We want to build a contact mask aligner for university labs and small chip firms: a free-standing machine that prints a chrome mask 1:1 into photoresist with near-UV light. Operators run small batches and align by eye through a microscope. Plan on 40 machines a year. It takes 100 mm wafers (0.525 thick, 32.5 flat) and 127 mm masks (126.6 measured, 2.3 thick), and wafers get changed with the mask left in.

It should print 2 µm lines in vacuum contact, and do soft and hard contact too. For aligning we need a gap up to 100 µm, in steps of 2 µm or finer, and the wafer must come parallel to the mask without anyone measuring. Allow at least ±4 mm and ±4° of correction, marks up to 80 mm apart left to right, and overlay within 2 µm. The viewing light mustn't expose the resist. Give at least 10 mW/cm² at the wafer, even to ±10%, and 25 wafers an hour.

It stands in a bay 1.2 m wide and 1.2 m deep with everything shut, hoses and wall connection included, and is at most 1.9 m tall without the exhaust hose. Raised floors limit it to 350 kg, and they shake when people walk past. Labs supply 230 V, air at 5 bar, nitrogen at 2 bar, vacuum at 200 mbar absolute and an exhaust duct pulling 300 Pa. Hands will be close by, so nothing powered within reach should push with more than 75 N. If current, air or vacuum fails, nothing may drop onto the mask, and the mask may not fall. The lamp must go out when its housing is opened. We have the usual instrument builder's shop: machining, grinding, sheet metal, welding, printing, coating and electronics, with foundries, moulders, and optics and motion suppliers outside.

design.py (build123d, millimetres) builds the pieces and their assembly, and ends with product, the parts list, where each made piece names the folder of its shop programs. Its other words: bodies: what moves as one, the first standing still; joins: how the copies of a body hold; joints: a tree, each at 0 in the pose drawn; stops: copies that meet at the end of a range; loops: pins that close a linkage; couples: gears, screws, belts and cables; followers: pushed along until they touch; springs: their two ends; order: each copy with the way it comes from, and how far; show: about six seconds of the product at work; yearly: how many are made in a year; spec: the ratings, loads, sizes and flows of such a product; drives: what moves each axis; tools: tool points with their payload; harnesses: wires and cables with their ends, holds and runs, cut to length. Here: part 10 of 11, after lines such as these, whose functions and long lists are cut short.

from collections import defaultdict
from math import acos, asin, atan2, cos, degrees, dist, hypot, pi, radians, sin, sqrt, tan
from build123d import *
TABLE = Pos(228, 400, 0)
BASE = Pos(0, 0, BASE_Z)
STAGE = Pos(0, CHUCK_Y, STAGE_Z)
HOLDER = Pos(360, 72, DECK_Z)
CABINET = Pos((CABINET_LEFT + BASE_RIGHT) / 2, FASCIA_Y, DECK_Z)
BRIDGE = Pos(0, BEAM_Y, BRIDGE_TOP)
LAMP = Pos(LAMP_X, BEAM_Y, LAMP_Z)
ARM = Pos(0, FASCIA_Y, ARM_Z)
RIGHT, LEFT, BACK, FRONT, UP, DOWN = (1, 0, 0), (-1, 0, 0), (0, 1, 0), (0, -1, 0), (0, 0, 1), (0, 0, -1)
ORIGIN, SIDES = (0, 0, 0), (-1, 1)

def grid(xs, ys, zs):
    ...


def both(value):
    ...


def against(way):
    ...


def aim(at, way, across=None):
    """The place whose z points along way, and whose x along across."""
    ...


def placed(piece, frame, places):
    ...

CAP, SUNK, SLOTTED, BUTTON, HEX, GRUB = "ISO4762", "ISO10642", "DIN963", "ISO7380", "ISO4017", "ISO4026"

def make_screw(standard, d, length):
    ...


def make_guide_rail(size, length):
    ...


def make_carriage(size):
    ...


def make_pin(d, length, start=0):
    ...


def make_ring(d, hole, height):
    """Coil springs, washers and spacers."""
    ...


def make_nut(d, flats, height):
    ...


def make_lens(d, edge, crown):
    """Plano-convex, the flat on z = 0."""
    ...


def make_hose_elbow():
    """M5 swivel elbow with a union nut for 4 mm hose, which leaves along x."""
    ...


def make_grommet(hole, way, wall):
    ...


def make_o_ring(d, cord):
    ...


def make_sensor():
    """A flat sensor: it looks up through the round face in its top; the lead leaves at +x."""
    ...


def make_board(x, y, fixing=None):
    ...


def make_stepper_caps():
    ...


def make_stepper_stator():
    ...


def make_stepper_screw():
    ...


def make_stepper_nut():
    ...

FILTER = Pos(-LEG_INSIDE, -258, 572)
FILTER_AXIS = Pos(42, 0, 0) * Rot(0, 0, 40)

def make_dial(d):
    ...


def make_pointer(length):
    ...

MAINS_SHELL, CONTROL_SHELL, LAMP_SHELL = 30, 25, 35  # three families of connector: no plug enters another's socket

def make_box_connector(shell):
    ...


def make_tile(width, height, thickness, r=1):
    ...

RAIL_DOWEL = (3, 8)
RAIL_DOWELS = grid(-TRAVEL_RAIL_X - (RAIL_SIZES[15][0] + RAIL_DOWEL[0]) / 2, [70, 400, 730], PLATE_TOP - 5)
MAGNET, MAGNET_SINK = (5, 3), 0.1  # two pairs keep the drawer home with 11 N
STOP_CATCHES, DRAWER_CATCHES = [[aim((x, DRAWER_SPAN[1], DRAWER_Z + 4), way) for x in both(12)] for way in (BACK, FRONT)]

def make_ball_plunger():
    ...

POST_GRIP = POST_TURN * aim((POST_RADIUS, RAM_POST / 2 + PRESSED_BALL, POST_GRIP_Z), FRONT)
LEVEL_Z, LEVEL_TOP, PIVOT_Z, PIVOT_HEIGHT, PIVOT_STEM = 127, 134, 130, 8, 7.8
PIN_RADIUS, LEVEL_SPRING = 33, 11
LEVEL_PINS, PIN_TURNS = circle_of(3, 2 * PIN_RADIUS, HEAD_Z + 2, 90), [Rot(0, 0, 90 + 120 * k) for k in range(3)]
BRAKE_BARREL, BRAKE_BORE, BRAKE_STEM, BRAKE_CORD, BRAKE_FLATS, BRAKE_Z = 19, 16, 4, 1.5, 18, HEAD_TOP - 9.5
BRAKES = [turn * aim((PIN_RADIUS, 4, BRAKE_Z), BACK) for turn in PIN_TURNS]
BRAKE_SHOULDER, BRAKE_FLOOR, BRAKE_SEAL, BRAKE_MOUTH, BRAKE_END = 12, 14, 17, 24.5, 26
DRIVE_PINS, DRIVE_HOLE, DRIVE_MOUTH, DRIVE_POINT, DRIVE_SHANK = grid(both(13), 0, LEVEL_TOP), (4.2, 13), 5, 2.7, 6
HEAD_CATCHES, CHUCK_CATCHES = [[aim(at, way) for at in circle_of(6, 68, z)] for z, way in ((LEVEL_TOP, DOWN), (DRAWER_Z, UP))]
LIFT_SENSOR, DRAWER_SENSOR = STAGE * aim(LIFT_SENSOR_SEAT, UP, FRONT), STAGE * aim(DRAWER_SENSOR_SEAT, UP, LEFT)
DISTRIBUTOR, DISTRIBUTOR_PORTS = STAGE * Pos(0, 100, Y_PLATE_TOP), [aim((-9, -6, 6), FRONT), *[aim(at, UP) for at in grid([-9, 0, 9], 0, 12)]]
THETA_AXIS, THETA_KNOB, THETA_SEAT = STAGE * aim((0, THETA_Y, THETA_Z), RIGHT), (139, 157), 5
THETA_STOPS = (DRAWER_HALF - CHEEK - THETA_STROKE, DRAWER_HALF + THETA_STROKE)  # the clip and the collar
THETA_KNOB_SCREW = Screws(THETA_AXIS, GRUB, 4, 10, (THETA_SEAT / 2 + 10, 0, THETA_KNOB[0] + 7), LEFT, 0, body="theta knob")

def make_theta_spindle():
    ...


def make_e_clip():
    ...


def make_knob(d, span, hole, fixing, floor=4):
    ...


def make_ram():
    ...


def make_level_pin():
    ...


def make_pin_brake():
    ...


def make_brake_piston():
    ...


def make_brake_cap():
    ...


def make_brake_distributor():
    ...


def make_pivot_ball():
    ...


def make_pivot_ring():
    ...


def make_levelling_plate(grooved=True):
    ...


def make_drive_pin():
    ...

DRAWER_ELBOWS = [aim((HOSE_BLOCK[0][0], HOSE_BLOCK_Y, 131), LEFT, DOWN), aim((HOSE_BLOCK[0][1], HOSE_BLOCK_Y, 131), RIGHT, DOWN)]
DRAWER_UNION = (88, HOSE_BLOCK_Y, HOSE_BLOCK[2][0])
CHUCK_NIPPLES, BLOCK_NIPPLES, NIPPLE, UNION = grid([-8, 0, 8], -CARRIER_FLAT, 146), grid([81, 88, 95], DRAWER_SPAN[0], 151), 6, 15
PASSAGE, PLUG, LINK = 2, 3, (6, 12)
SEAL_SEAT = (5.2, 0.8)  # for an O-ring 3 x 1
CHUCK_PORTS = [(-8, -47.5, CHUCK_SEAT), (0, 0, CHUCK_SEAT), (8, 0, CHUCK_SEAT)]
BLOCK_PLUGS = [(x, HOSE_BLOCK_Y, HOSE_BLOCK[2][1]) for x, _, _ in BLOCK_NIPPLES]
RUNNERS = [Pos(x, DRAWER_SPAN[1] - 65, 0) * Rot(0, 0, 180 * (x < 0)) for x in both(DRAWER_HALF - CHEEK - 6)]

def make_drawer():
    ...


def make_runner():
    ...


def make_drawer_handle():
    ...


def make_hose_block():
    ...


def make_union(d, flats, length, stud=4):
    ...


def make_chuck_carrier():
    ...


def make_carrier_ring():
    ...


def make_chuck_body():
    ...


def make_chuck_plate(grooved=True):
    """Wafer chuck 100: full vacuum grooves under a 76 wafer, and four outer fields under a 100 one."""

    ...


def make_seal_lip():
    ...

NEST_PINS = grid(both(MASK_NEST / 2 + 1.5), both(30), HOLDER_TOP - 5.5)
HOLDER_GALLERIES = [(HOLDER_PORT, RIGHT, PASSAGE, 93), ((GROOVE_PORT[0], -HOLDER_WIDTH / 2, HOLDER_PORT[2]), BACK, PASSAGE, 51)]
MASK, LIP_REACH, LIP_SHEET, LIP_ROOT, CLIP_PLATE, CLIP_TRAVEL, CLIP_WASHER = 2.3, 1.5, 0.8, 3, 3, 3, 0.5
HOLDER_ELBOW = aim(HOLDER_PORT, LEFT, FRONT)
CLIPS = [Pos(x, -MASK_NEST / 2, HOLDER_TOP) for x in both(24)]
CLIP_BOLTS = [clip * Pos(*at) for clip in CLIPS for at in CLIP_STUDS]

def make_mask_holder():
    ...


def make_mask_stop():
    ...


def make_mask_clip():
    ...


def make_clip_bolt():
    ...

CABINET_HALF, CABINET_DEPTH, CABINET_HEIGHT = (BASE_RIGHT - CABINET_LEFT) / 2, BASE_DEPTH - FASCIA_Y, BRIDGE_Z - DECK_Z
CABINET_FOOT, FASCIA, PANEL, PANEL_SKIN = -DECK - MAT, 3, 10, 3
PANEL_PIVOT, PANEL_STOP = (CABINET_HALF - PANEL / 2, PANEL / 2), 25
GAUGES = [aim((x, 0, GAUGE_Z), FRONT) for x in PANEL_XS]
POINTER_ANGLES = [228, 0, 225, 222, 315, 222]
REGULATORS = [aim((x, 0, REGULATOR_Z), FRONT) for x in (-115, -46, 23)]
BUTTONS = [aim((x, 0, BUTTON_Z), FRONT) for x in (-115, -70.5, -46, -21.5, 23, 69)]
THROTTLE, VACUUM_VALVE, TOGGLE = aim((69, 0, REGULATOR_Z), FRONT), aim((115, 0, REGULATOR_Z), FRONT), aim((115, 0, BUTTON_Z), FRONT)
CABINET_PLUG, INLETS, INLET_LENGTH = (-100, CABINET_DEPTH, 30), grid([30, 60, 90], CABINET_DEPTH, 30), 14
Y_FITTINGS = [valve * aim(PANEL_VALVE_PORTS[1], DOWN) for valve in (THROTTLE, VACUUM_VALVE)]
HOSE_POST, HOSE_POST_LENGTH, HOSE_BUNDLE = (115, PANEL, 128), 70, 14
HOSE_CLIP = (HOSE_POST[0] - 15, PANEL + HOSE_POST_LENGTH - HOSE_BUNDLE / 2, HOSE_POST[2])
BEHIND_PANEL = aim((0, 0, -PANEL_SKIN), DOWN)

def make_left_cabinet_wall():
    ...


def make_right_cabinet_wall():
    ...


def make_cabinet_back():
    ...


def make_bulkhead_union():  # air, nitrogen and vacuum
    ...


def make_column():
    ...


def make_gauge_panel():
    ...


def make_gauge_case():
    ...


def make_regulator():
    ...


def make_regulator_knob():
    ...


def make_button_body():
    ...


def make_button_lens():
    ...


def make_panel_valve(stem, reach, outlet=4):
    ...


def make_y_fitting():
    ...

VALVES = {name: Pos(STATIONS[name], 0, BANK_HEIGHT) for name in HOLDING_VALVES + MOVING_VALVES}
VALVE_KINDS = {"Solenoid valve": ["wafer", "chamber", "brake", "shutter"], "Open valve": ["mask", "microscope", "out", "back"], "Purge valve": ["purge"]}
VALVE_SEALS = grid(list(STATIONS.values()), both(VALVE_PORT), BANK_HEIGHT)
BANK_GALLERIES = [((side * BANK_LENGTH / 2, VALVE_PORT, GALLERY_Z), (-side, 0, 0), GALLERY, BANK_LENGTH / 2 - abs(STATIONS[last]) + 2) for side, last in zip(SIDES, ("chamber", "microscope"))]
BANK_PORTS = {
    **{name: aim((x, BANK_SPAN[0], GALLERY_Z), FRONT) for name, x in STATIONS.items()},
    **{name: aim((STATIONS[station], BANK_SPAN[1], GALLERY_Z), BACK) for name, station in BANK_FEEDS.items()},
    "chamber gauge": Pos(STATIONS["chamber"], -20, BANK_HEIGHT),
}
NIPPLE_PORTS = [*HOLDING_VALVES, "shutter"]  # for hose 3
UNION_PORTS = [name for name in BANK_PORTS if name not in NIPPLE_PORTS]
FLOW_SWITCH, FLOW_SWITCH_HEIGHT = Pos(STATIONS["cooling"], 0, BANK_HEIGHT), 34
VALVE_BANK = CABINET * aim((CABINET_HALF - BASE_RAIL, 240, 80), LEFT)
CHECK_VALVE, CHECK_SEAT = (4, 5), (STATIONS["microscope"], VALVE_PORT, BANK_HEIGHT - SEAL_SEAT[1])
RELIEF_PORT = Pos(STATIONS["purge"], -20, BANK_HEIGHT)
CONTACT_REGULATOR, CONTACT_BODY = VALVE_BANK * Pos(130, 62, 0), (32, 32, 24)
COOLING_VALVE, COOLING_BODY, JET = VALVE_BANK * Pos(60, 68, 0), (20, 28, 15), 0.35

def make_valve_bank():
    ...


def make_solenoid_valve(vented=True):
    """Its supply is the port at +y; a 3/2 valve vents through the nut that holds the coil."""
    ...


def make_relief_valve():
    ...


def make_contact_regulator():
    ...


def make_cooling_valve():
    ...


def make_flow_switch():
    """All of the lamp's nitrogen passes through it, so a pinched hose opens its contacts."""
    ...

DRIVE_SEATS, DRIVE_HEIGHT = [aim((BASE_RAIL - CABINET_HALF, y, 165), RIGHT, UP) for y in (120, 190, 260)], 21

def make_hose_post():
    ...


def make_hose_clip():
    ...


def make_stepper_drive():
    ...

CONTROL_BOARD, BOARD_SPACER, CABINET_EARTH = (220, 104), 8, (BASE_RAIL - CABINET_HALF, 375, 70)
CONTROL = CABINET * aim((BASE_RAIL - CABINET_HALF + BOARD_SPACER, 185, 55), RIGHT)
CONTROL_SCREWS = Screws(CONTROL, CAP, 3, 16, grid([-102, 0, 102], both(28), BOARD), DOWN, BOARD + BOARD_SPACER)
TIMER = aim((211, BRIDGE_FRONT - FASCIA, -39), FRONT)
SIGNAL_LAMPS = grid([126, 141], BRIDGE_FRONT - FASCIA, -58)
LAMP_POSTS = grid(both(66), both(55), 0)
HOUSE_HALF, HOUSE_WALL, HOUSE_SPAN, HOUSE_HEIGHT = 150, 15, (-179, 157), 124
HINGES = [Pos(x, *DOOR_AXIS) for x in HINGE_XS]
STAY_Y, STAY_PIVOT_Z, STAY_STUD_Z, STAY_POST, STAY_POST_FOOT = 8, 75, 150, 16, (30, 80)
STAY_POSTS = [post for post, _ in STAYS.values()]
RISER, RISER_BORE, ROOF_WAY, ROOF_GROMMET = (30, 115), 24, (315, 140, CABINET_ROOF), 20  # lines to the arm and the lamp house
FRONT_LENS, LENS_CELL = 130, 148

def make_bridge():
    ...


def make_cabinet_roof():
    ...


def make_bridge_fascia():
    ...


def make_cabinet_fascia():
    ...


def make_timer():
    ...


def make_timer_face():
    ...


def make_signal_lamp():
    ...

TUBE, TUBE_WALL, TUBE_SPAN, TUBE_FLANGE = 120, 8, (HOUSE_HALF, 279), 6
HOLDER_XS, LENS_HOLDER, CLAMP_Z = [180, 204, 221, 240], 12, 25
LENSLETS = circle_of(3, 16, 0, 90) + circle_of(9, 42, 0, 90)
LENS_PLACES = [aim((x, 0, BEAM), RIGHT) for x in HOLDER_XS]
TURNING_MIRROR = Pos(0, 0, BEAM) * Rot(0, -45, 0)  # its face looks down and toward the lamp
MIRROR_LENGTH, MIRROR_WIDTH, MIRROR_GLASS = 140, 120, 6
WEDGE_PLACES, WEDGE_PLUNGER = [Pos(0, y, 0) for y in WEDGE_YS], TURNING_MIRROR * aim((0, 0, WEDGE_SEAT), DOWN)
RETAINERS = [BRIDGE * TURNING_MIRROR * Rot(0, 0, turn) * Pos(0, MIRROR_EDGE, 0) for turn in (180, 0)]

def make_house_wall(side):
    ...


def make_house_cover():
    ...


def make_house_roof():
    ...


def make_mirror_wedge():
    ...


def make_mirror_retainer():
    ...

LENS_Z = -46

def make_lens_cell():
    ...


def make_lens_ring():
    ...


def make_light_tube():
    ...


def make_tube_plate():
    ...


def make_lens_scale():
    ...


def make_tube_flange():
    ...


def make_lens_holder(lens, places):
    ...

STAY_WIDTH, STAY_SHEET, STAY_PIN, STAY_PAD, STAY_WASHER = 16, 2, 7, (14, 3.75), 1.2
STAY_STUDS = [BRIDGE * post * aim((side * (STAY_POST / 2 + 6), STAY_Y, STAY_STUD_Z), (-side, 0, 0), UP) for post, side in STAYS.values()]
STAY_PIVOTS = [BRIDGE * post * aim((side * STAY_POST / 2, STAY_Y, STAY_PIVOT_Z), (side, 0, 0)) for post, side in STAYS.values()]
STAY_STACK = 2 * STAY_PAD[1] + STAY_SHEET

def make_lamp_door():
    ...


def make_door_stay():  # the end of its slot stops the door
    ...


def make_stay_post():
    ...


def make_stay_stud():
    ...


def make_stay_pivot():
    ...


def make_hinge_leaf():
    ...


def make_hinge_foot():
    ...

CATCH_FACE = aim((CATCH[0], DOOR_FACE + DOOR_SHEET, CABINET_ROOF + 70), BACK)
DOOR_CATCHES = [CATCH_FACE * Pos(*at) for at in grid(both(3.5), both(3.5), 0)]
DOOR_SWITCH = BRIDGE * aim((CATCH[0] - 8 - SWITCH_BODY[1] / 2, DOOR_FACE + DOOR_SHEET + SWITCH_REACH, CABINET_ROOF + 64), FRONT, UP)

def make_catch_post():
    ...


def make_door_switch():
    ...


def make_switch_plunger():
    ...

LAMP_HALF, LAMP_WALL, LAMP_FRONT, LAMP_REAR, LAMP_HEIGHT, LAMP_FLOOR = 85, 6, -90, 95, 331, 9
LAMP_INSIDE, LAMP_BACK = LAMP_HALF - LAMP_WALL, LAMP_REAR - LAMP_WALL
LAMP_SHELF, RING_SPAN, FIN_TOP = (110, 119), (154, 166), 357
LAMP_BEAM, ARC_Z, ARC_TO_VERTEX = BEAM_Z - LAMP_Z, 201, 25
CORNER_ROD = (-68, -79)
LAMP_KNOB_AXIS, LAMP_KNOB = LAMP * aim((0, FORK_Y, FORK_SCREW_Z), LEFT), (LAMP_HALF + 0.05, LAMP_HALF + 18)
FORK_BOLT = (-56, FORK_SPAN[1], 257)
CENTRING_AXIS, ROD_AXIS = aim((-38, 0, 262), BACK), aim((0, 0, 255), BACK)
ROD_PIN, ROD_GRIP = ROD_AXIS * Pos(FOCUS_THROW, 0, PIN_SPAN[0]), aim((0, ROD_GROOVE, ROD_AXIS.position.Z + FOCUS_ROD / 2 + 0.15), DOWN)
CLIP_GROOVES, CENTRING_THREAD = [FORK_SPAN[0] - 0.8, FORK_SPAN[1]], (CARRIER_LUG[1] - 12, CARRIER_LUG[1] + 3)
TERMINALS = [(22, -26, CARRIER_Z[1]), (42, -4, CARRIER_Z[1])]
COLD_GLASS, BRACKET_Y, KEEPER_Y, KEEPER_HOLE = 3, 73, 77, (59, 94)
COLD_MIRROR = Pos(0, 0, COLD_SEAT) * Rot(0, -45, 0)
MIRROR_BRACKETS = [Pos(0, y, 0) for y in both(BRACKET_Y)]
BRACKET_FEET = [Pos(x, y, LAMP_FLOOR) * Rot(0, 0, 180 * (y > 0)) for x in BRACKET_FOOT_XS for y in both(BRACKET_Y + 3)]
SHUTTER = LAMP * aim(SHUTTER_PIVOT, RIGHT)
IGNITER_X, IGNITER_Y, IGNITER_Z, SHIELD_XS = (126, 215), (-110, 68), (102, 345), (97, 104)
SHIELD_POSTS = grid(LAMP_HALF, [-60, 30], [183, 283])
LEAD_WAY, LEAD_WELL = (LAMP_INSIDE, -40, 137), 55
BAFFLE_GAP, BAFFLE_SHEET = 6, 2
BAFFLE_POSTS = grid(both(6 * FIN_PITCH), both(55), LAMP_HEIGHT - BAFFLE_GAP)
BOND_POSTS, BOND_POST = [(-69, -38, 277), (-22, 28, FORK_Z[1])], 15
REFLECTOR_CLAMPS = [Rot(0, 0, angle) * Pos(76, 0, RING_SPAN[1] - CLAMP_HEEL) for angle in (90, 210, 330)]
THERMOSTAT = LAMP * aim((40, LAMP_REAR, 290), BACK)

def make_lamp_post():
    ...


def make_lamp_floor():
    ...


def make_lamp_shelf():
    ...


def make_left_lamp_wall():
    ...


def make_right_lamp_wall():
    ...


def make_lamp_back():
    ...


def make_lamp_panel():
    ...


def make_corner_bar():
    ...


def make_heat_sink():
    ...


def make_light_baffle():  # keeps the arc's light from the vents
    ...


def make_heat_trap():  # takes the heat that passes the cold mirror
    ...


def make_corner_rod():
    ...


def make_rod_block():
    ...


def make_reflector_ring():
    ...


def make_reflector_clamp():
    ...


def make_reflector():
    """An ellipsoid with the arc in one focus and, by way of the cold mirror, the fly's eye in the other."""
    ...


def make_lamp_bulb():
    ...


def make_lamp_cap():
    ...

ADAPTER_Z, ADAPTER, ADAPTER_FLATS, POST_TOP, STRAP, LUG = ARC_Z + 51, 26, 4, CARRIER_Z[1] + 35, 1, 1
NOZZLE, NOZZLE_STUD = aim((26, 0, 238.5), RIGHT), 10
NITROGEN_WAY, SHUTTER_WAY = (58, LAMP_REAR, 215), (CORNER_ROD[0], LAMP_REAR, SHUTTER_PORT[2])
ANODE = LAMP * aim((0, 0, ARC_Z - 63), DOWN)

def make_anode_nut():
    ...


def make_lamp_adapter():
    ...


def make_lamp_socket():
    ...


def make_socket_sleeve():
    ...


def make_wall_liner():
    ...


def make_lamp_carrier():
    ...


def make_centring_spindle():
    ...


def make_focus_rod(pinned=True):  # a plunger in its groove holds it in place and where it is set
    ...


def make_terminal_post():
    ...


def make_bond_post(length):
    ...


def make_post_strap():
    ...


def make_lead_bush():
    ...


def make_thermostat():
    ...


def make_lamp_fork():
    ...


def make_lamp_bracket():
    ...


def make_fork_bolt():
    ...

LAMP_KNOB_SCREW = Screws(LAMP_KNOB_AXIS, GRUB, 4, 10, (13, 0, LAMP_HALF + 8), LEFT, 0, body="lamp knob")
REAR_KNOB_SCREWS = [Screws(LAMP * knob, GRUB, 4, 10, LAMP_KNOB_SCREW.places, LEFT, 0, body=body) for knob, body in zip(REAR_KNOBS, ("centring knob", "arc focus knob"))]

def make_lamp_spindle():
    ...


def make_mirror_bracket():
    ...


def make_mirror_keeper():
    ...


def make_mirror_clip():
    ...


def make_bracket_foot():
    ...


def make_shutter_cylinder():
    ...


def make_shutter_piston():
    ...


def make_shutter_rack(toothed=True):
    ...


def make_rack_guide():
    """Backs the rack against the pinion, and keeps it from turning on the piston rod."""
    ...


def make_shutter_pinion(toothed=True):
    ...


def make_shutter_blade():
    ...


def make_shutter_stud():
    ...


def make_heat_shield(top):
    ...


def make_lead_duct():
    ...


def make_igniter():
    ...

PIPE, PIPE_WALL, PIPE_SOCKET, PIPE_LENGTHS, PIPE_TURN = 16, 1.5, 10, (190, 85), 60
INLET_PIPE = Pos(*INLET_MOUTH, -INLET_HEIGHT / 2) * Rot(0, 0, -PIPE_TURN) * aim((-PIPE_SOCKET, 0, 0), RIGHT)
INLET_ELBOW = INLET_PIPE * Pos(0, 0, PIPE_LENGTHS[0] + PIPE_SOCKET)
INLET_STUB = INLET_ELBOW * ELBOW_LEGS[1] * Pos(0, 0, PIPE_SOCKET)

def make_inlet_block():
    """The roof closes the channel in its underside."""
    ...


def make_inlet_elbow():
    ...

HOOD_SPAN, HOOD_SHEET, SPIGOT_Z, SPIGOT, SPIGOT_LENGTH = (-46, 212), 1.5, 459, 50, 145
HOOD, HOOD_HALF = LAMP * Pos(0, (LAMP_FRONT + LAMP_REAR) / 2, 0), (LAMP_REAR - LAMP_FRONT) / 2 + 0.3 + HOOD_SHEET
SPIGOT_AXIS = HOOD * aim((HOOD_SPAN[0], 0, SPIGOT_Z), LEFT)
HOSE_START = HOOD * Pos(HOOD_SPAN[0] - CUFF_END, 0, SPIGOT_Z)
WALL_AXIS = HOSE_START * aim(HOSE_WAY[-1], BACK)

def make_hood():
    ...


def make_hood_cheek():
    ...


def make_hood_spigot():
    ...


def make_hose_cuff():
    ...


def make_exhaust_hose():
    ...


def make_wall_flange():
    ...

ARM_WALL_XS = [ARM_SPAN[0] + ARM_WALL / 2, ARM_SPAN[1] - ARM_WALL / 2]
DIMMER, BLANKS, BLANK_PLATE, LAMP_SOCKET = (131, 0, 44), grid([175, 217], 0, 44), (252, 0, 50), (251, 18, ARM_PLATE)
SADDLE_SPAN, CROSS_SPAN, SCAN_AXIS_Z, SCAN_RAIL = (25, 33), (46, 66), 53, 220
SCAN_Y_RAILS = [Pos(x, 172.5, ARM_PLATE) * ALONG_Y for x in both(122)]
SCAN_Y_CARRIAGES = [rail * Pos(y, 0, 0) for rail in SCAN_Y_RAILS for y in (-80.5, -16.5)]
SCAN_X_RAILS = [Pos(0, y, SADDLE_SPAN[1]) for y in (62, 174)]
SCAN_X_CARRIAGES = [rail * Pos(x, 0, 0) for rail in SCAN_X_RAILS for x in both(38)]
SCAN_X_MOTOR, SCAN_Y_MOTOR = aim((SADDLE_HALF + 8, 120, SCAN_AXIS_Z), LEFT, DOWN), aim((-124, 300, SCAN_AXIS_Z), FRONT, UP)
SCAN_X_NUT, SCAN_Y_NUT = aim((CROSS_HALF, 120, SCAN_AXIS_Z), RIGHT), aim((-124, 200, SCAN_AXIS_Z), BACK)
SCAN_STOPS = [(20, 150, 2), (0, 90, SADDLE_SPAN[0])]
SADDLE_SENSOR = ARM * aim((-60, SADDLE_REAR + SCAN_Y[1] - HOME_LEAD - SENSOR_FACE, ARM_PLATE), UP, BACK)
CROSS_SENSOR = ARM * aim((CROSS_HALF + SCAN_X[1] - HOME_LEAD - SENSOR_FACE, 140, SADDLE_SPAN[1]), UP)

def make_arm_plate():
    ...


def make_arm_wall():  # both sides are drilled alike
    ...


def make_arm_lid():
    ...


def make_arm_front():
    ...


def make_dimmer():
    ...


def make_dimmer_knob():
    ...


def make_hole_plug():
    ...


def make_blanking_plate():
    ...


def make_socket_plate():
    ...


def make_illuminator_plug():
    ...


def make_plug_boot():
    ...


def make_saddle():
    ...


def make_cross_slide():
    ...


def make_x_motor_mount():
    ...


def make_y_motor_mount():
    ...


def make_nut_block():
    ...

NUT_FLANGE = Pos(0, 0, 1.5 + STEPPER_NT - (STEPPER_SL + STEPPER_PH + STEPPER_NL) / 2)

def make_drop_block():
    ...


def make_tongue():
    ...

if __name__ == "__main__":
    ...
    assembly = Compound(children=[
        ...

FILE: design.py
        LIFT_SENSOR * make_sensor(),  # Home sensor
        DRAWER_SENSOR * make_sensor(),  # Home sensor
        THETA_AXIS * make_theta_spindle(),  # Theta spindle-1
        THETA_AXIS * Pos(0, 0, THETA_STOPS[0] - 0.7) * Rot(0, 0, -90) * make_e_clip(),  # Theta clip
        THETA_AXIS * make_knob(34, THETA_KNOB, THETA_SEAT, THETA_KNOB_SCREW),  # Theta knob-1
        STAGE * make_ram(),  # Ram-1
        STAGE * POST_GRIP * make_ball_plunger(),  # Ball plunger
        *placed(make_ring(7.4, 6, LEVEL_SPRING), STAGE, LEVEL_PINS),  # Level spring
        *placed(make_level_pin(), STAGE, LEVEL_PINS),  # Level pin
        *placed(make_pin_brake(), STAGE, BRAKES),  # Pin brake
        *placed(make_brake_piston(), STAGE, BRAKES),  # Brake piston
        *placed(make_o_ring(BRAKE_BORE - 2 * BRAKE_CORD, BRAKE_CORD), STAGE, [brake * Pos(0, 0, BRAKE_SEAL) for brake in BRAKES]),  # Brake seal
        *placed(make_brake_cap(), STAGE, BRAKES),  # Brake cap
        *placed(make_union(3, 4.5, NIPPLE), STAGE, [brake * Pos(0, 0, BRAKE_END) for brake in BRAKES]),  # Small nipple

        DISTRIBUTOR * make_brake_distributor(),  # Brake distributor-1
        STAGE * Pos(0, 0, PIVOT_Z) * make_pivot_ball(),  # Pivot ball-1
        STAGE * Pos(0, 0, PIVOT_Z) * make_pivot_ring(),  # Pivot ring-1
        STAGE * make_levelling_plate(),  # Levelling plate-1
        *placed(make_drive_pin(), STAGE, DRIVE_PINS),  # Drive pin
        *placed(make_pin(*MAGNET), STAGE, [seat * Pos(0, 0, MAGNET_SINK) for seat in HEAD_CATCHES + CHUCK_CATCHES + STOP_CATCHES + DRAWER_CATCHES]),  # Disc magnet
        STAGE * make_drawer(),  # Drawer-1
        *placed(make_runner(), STAGE, RUNNERS),  # Runner
        STAGE * make_drawer_handle(),  # Drawer handle-1
        STAGE * make_hose_block(),  # Hose block-1
        *placed(make_pin(PASSAGE - 0.03, PLUG), STAGE * Pos(0, 0, -PLUG), BLOCK_PLUGS),  # Sealing plug
        *placed(make_hose_elbow(), STAGE, DRAWER_ELBOWS),  # Hose elbow
        STAGE * aim(DRAWER_UNION, DOWN) * make_union(5, 8, UNION),  # Hose union
        *placed(make_union(3, 4.5, NIPPLE), STAGE, [aim(at, FRONT) for at in CHUCK_NIPPLES]),  # Small nipple
        *placed(make_union(3, 4.5, NIPPLE), STAGE, [aim(at, BACK) for at in BLOCK_NIPPLES]),  # Small nipple
        STAGE * make_chuck_carrier(),  # Chuck carrier-1
        STAGE * make_carrier_ring(),  # Carrier ring-1
        STAGE * make_chuck_body(),  # Chuck body-1
        *placed(make_ring(PASSAGE - 0.05, 1.55, LINK[1]), STAGE, [aim(at, BACK) * Pos(0, 0, LINK[0]) for at in CHUCK_NIPPLES]),  # Link tube
        *placed(make_o_ring(3, 1), STAGE * Pos(0, 0, -SEAL_SEAT[1] / 2), CHUCK_PORTS),  # Port seal
        STAGE * make_chuck_plate(),  # Chuck plate-1
        STAGE * make_seal_lip(),  # Seal lip-1
        HOLDER * make_mask_holder(),  # Mask holder-1
        HOLDER * aim(*HOLDER_GALLERIES[1][:2]) * make_pin(PASSAGE - 0.03, PLUG),  # Sealing plug
        *placed(make_pin(3, 8), HOLDER, NEST_PINS),  # Nest pin
        *placed(make_pin(*RAIL_DOWEL), BASE, RAIL_DOWELS),  # Nest pin
        HOLDER * HOLDER_ELBOW * make_hose_elbow(),  # Hose elbow
        HOLDER * make_mask_stop(),  # Mask stop-1
        *placed(make_mask_clip(), HOLDER, CLIPS),  # Mask clip
        *placed(make_clip_bolt(), HOLDER, CLIP_BOLTS),  # Clip bolt
        *placed(make_ring(8, 4.2, CLIP_WASHER), HOLDER * Pos(0, 0, CLIP_PLATE), CLIP_BOLTS),  # Clip washer
        CABINET * make_left_cabinet_wall(),  # Left cabinet wall-1
        CABINET * make_right_cabinet_wall(),  # Right cabinet wall-1
        *placed(make_pin(4, 36), CABINET, grid(*PANEL_PIVOT, [CABINET_FOOT, CABINET_HEIGHT - 36])),  # Hinge pin
        CABINET * make_cabinet_back(),  # Cabinet back-1
        CABINET * aim(CABINET_PLUG, BACK) * make_box_connector(CONTROL_SHELL),  # Panel connector
        CABINET * aim(CABINET_PLUG, FRONT) * Pos(0, 0, 2) * make_nut(20, 24, 4),  # Connector nut-1
        *placed(make_bulkhead_union(), CABINET, [aim(at, BACK) for at in INLETS]),  # Bulkhead union
        *placed(make_nut(10, 14, 4), CABINET, [aim(at, FRONT) * Pos(0, 0, 2) for at in INLETS]),  # Panel nut
        BASE * make_column(),  # Column-1
        CABINET * make_gauge_panel(),  # Gauge panel-1
        *placed(make_gauge_case(), CABINET, GAUGES),  # Gauge case
        *placed(make_dial(38), CABINET, [at * Pos(0, 0, 1) for at in GAUGES]),  # Gauge dial
        *placed(make_pointer(15), CABINET, [at * Pos(0, 0, 1) * Rot(0, 0, a) for at, a in zip(GAUGES, POINTER_ANGLES)]),  # Gauge pointer
        *placed(make_ring(45, 40, 6), CABINET, [at * BEHIND_PANEL for at in GAUGES]),  # Gauge nut
        *placed(make_regulator(), CABINET, REGULATORS),  # Regulator
        *placed(make_ring(38, 30, 4), CABINET, REGULATORS),  # Regulator nut
        TABLE * FILTER * FILTER_AXIS * Pos(0, 0, 2) * make_ring(38, 30, 4),  # Regulator nut-4
        *placed(make_regulator_knob(), CABINET, REGULATORS),  # Regulator knob
        *placed(make_button_body(), CABINET, BUTTONS),  # Button body
        *placed(make_ring(20, 16, 4), CABINET, [at * BEHIND_PANEL for at in BUTTONS]),  # Button nut
        CABINET * BUTTONS[0] * make_button_lens(),  # Red button-1
        CABINET * BUTTONS[1] * make_button_lens(),  # Green button-1
        CABINET * BUTTONS[2] * make_button_lens(),  # Blue button-1
        CABINET * BUTTONS[3] * make_button_lens(),  # Yellow button-1
        *placed(make_button_lens(), CABINET, BUTTONS[4:]),  # White button
        *placed(make_panel_valve(7, 13, 5), CABINET, [THROTTLE, VACUUM_VALVE]),  # Needle valve
        *placed(make_y_fitting(), CABINET, Y_FITTINGS),  # Y fitting
        CABINET * TOGGLE * make_panel_valve(4, 20),  # Toggle valve-1
        *placed(make_nut(10, 14, 4), CABINET, [at * Rot(0, 0, 30) for at in (THROTTLE, VACUUM_VALVE, TOGGLE)]),  # Panel nut
        VALVE_BANK * make_valve_bank(),  # Valve bank-1
        *placed(make_solenoid_valve(), VALVE_BANK, [VALVES[name] for name in VALVE_KINDS["Solenoid valve"]]),  # Solenoid valve
        *placed(make_solenoid_valve(), VALVE_BANK, [VALVES[name] for name in VALVE_KINDS["Open valve"]]),  # Open valve
        *placed(make_solenoid_valve(vented=False), VALVE_BANK, [VALVES[name] for name in VALVE_KINDS["Purge valve"]]),  # Purge valve
        *placed(make_o_ring(3, 1), VALVE_BANK * Pos(0, 0, -SEAL_SEAT[1] / 2), VALVE_SEALS),  # Port seal
        *placed(make_screw(GRUB, 6, 6), VALVE_BANK, [aim(mouth, against(way)) for mouth, way, _, _ in BANK_GALLERIES]),  # Gallery plug
        *placed(make_union(5, 7, NIPPLE), VALVE_BANK, [BANK_PORTS[name] for name in NIPPLE_PORTS]),  # Port nipple
        *placed(make_union(5, 8, UNION), VALVE_BANK, [BANK_PORTS[name] for name in UNION_PORTS]),  # Hose union
        VALVE_BANK * FLOW_SWITCH * make_flow_switch(),  # Flow switch-1
        VALVE_BANK * aim(CHECK_SEAT, DOWN) * Pos(0, 0, 0.5) * make_ring(CHECK_VALVE[0] + 0.02, PASSAGE, CHECK_VALVE[1]),  # Check valve-1
        VALVE_BANK * RELIEF_PORT * make_relief_valve(),  # Relief valve-1
        CONTACT_REGULATOR * make_contact_regulator(),  # Contact regulator-1
        COOLING_VALVE * make_cooling_valve(),  # Cooling valve-1
        *placed(make_stepper_drive(), CABINET, DRIVE_SEATS),  # Stepper drive
        CONTROL * make_board(*CONTROL_BOARD, CONTROL_SCREWS),  # Control board-1
        *placed(make_ring(6, 3.2, BOARD_SPACER), CONTROL * Pos(0, 0, -CONTROL_SCREWS.grip), CONTROL_SCREWS.places),  # Board spacer
        CABINET * aim(HOSE_POST, BACK, UP) * make_hose_post(),  # Hose post-1
        CABINET * Pos(*HOSE_CLIP) * make_hose_clip(),  # Hose clip-1
        BRIDGE * make_bridge(),  # Bridge-1
        BRIDGE * make_cabinet_roof(),  # Cabinet roof-1
        BRIDGE * Pos(*ROOF_WAY) * make_grommet(ROOF_GROMMET, ROOF_GROMMET - 4, 2),  # Roof grommet-1
        BRIDGE * make_bridge_fascia(),  # Bridge fascia-1
        BRIDGE * make_cabinet_fascia(),  # Cabinet fascia-1
        BRIDGE * TIMER * make_timer(),  # Timer-1
        BRIDGE * TIMER * make_timer_face(),  # Timer face-1
        *placed(make_signal_lamp(), BRIDGE, [aim(at, FRONT) for at in SIGNAL_LAMPS]),  # Signal lamp
        BRIDGE * make_house_wall(-1),  # Left house wall-1
        BRIDGE * make_house_wall(1),  # Right house wall-1
        *placed(make_house_cover(), BRIDGE, [Pos(), Pos(0, sum(HOUSE_SPAN), 0) * Rot(0, 0, 180)]),  # House cover
        BRIDGE * make_house_roof(),  # House roof-1
        *placed(make_mirror_wedge(), BRIDGE, WEDGE_PLACES),  # Mirror wedge
        *placed(make_mirror_retainer(), Pos(), RETAINERS),  # Mirror retainer
        *placed(make_ball_plunger(), BRIDGE, [wedge * WEDGE_PLUNGER for wedge in WEDGE_PLACES]),  # Ball plunger
        BRIDGE * TURNING_MIRROR * make_tile(MIRROR_LENGTH, MIRROR_WIDTH, MIRROR_GLASS),  # Turning mirror-1
        BRIDGE * make_lens_cell(),  # Lens cell-1
        BRIDGE * Pos(0, 0, LENS_Z) * make_lens(FRONT_LENS, 5, 14),  # Front lens-1
        BRIDGE * make_lens_ring(),  # Lens ring-1
        BRIDGE * make_light_tube(),  # Light tube-1
        BRIDGE * make_tube_plate(),  # Tube plate-1
        BRIDGE * aim((163, -TUBE / 2 - 3, CLAMP_Z + 7), FRONT) * make_lens_scale(),  # Lens scale-1
        BRIDGE * make_tube_flange(),  # Tube flange-1
        *placed(make_lens_holder(60, ORIGIN), BRIDGE, LENS_PLACES[::3]),  # Single lens holder
        *placed(make_lens_holder(12, LENSLETS), BRIDGE, LENS_PLACES[1:3]),  # Lens plate
        BRIDGE * LENS_PLACES[0] * Pos(0, 0, -3) * make_lens(60, 3, 3.3),  # Field lens-1
        BRIDGE * LENS_PLACES[3] * Pos(0, 0, -3) * make_lens(60, 3, 16),  # Condenser-1
        *placed(make_lens(12, 2.5, 2.2), BRIDGE, [plate * Pos(x, y, -3) for plate in LENS_PLACES[1:3] for x, y, _ in LENSLETS]),  # Lenslet
        BRIDGE * make_lamp_door(),  # Lamp door-1
        *placed(make_hinge_leaf(), BRIDGE, HINGES),  # Hinge leaf
        *placed(make_hinge_foot(), BRIDGE, HINGES),  # Hinge foot
        *placed(make_pin(4, 36), BRIDGE, [hinge * aim((-18, 0, 0), RIGHT) for hinge in HINGES]),  # Hinge pin
        *placed(make_stay_post(), BRIDGE, STAY_POSTS),  # Stay post
        *placed(make_stay_pivot(), Pos(), STAY_PIVOTS),  # Stay pivot
        *placed(make_stay_stud(), Pos(), STAY_STUDS),  # Stay stud
        *placed(make_door_stay(), Pos(), [stud * Pos(STAY_PIVOT_Z - STAY_STUD_Z, 0, STAY_PAD[1]) for stud in STAY_STUDS]),  # Door stay
        *placed(make_ring(STAY_PAD[0], STAY_PIN + 0.2, STAY_PAD[1]), Pos(), [stud * Pos(0, 0, z) for stud in STAY_STUDS for z in (0, STAY_PAD[1] + STAY_SHEET)]),  # Stay pad
        *placed(make_ring(STAY_PAD[0], STAY_PIN + 0.2, STAY_WASHER), Pos(), [stud * Pos(0, 0, STAY_STACK) for stud in STAY_STUDS]),  # Stay washer
        BRIDGE * make_catch_post(),  # Catch post-1
        DOOR_SWITCH * make_door_switch(),  # Door switch-1
        DOOR_SWITCH * make_switch_plunger(),  # Switch plunger-1
        *placed(make_pin(*MAGNET), BRIDGE, [seat * Pos(0, 0, 1) for seat in DOOR_CATCHES]),  # Disc magnet
        BRIDGE * CATCH_FACE * make_tile(20, 20, 1, 2),  # Door strike-1
        *placed(make_lamp_post(), LAMP, LAMP_POSTS),  # Lamp post
        LAMP * make_lamp_floor(),  # Lamp floor-1
        LAMP * make_lamp_shelf(),  # Lamp shelf-1
        LAMP * make_left_lamp_wall(),  # Left lamp wall-1
        LAMP * aim((1 - LAMP_HALF, 0, LAMP_BEAM), RIGHT) * make_pin(25, 3),  # Fly eye lens-1
        LAMP * make_right_lamp_wall(),  # Right lamp wall-1
        LAMP * make_lamp_back(),  # Lamp back-1
        LAMP * make_lamp_panel(),  # Lamp panel-1
        *placed(make_corner_bar(), LAMP, grid(both(LAMP_INSIDE - 5), 0, 0)),  # Corner bar
        LAMP * make_heat_sink(),  # Heat sink-1
        LAMP * make_light_baffle(),  # Light baffle-1
        *placed(make_ring(7, 4.3, BAFFLE_GAP), LAMP, BAFFLE_POSTS),  # Short spacer
        LAMP * Pos(12, 0, 0) * make_heat_trap(),  # Heat trap-1
        LAMP * Pos(*CORNER_ROD, 0) * make_corner_rod(),  # Corner rod-1
        LAMP * Pos(*CORNER_ROD, LAMP_SHELF[1]) * make_rod_block(),  # Rod block-1
        LAMP * make_reflector_ring(),  # Reflector ring-1
        LAMP * make_reflector(),  # Reflector-1
        *placed(make_reflector_clamp(), LAMP, REFLECTOR_CLAMPS),  # Reflector clamp
        *placed(make_clip_bolt(), LAMP, REFLECTOR_CLAMPS),  # Clip bolt
        *placed(make_ring(8, 4.2, CLIP_WASHER), LAMP * Pos(0, 0, CLIP_PLATE), REFLECTOR_CLAMPS),  # Clip washer
        LAMP * Pos(0, 0, ARC_Z) * make_lamp_bulb(),  # Lamp bulb-1
        *placed(make_lamp_cap(), LAMP, [aim((0, 0, ARC_Z + 29), UP), aim((0, 0, ARC_Z - 41), DOWN)]),  # Lamp cap
        ANODE * Pos(0, 0, LUG) * make_anode_nut(),  # Anode nut-1
        LAMP * make_lamp_adapter(),  # Lamp adapter-1
        LAMP * make_lamp_socket(),  # Lamp socket-1
        LAMP * make_socket_sleeve(),  # Socket sleeve-1
        LAMP * make_wall_liner(),  # Wall liner-1
        LAMP * make_lamp_carrier(),  # Lamp carrier-1
        *placed(make_terminal_post(), LAMP, TERMINALS),  # Terminal post
        LAMP * make_post_strap(),  # Post strap-1
        *placed(make_bond_post(BOND_POST), LAMP, BOND_POSTS),  # Bond post
        LAMP * aim(LEAD_WAY, RIGHT) * make_lead_bush(),  # Lead bush-1
        LAMP * NOZZLE * make_union(5, 8, UNION, NOZZLE_STUD),  # Nitrogen nozzle-1
        LAMP * aim(NITROGEN_WAY, BACK) * make_bulkhead_union(),  # Bulkhead union
        LAMP * aim(NITROGEN_WAY, FRONT) * Pos(0, 0, LAMP_WALL) * make_nut(10, 14, 4),  # Panel nut
        LAMP * aim(SHUTTER_WAY, BACK) * make_grommet(11, 7, LAMP_WALL),  # Lamp grommet-1
        THERMOSTAT * make_thermostat(),  # Thermostat-1
        LAMP * make_lamp_fork(),  # Lamp fork-1
        LAMP * make_lamp_bracket(),  # Lamp bracket-1
        LAMP * aim(FORK_BOLT, FRONT) * make_fork_bolt(),  # Fork bolt-1
        LAMP_KNOB_AXIS * make_lamp_spindle(),  # Lamp spindle-1
        *placed(make_knob(30, LAMP_KNOB, 6, LAMP_KNOB_SCREW), Pos(), [screw.frames[0] for screw in (LAMP_KNOB_SCREW, *REAR_KNOB_SCREWS)]),  # Lamp knob
        LAMP * CENTRING_AXIS * make_centring_spindle(),  # Centring spindle-1
        *placed(make_e_clip(), LAMP * CENTRING_AXIS, [(0, 0, z + 0.05) for z in CLIP_GROOVES]),  # Theta clip
        LAMP * ROD_AXIS * make_focus_rod(),  # Focus rod-1
        LAMP * ROD_GRIP * make_ball_plunger(),  # Ball plunger
        *placed(make_mirror_bracket(), LAMP, MIRROR_BRACKETS),  # Mirror bracket
        LAMP * COLD_MIRROR * Pos(24.5, 0, 0) * make_tile(95, 2 * BRACKET_Y + 6, COLD_GLASS),  # Cold mirror-1
        *placed(make_mirror_keeper(), LAMP, grid(0, both(KEEPER_Y), 0)),  # Mirror keeper
        *placed(make_mirror_clip(), LAMP, [bracket * COLD_MIRROR for bracket in MIRROR_BRACKETS]),  # Mirror clip
        *placed(make_bracket_foot(), LAMP, BRACKET_FEET),  # Bracket foot
        LAMP * Pos(*CORNER_ROD, 0) * make_shutter_cylinder(),  # Shutter cylinder-1
        LAMP * Pos(*CORNER_ROD, 0) * make_shutter_piston(),  # Shutter piston-1
        LAMP * Pos(*CORNER_ROD, 0) * make_shutter_rack(),  # Shutter rack-1
        LAMP * make_rack_guide(),  # Rack guide-1
        SHUTTER * make_shutter_pinion(),  # Shutter pinion-1
        SHUTTER * make_shutter_blade(),  # Shutter blade-1
        SHUTTER * make_shutter_stud(),  # Shutter stud-1
        LAMP * Pos(SHIELD_XS[0], 0, 0) * make_heat_shield(300),  # Inner heat shield-1
        LAMP * Pos(SHIELD_XS[1], 0, 0) * make_heat_shield(320),  # Outer heat shield-1
        *placed(make_ring(7, 4.3, BAFFLE_GAP), LAMP, [aim((x, y, z), RIGHT) for x in (LAMP_HALF, LAMP_HALF + BAFFLE_GAP, SHIELD_XS[0] + 1) for _, y, z in SHIELD_POSTS]),  # Short spacer
        LAMP * make_lead_duct(),  # Lead duct-1
        LAMP * make_igniter(),  # Igniter-1
        LAMP * make_inlet_block(),  # Inlet block-1
        LAMP * INLET_PIPE * make_ring(PIPE, PIPE - 2 * PIPE_WALL, PIPE_LENGTHS[0]),  # Inlet pipe-1
        LAMP * INLET_ELBOW * make_inlet_elbow(),  # Inlet elbow-1
        LAMP * INLET_STUB * make_ring(PIPE, PIPE - 2 * PIPE_WALL, PIPE_LENGTHS[1]),  # Inlet stub-1
        HOOD * make_hood(),  # Hood-1
        *placed(make_hood_cheek(), HOOD, grid(0, both(HOOD_HALF - HOOD_SHEET / 2), 0)),  # Hood cheek
        SPIGOT_AXIS * make_hood_spigot(),  # Hood spigot-1
        SPIGOT_AXIS * make_hose_cuff(),  # Hose cuff-1
        HOSE_START * make_exhaust_hose(),  # Exhaust hose-1
        WALL_AXIS * make_wall_flange(),  # Wall flange-1
        ARM * make_arm_plate(),  # Arm plate-1
        *placed(make_arm_wall(), ARM, grid([x - ARM_WALL_XS[1] for x in ARM_WALL_XS], 0, 0)),  # Arm wall
        ARM * make_arm_lid(),  # Arm lid-1
        ARM * make_arm_front(),  # Arm front-1
        ARM * aim(DIMMER, FRONT) * make_dimmer(),  # Dimmer-1
        ARM * aim(DIMMER, FRONT) * make_nut(10, 14, 4),  # Panel nut
        ARM * aim(DIMMER, FRONT) * make_dimmer_knob(),  # Dimmer knob-1
        *placed(make_hole_plug(), ARM, [aim(at, FRONT) for at in BLANKS]),  # Hole plug
        ARM * aim(BLANK_PLATE, FRONT) * make_blanking_plate(),  # Blanking plate-1
        ARM * make_socket_plate(),  # Socket plate-1
        ARM * aim(LAMP_SOCKET, DOWN) * make_illuminator_plug(),  # Illuminator plug-1
        ARM * aim(LAMP_SOCKET, DOWN) * make_plug_boot(),  # Plug boot-1
        *placed(make_guide_rail(12, SCAN_RAIL), ARM, SCAN_Y_RAILS + SCAN_X_RAILS),  # Scan rail
        *placed(make_carriage(12), ARM, SCAN_Y_CARRIAGES + SCAN_X_CARRIAGES),  # Scan carriage
        *placed(make_pin(6, 30), ARM, SCAN_STOPS),  # Scan stop
        SADDLE_SENSOR * make_sensor(),  # Home sensor
        CROSS_SENSOR * make_sensor(),  # Home sensor
        ARM * make_saddle(),  # Saddle-1
        ARM * make_cross_slide(),  # Cross slide-1
        ARM * make_x_motor_mount(),  # X motor mount-1
        ARM * make_y_motor_mount(),  # Y motor mount-1
        ARM * make_nut_block(),  # Nut block-1
        ARM * SCAN_Y_MOTOR * make_stepper_caps(),  # Scan motor-1
        ARM * SCAN_Y_MOTOR * make_stepper_stator(),  # Scan stator-1
        ARM * SCAN_Y_MOTOR * make_stepper_screw(),  # Scan screw-1

        ARM * SCAN_Y_NUT * NUT_FLANGE * make_stepper_nut(),  # Scan nut-1
        ARM * SCAN_X_MOTOR * make_stepper_caps(),  # Scan motor-2
        ARM * SCAN_X_MOTOR * make_stepper_stator(),  # Scan stator-2
        ARM * SCAN_X_MOTOR * make_stepper_screw(),  # Scan screw-2
        ARM * SCAN_X_NUT * NUT_FLANGE * make_stepper_nut(),  # Scan nut-2
        ARM * make_drop_block(),  # Drop block-1
        ARM * make_tongue(),  # Tongue-1
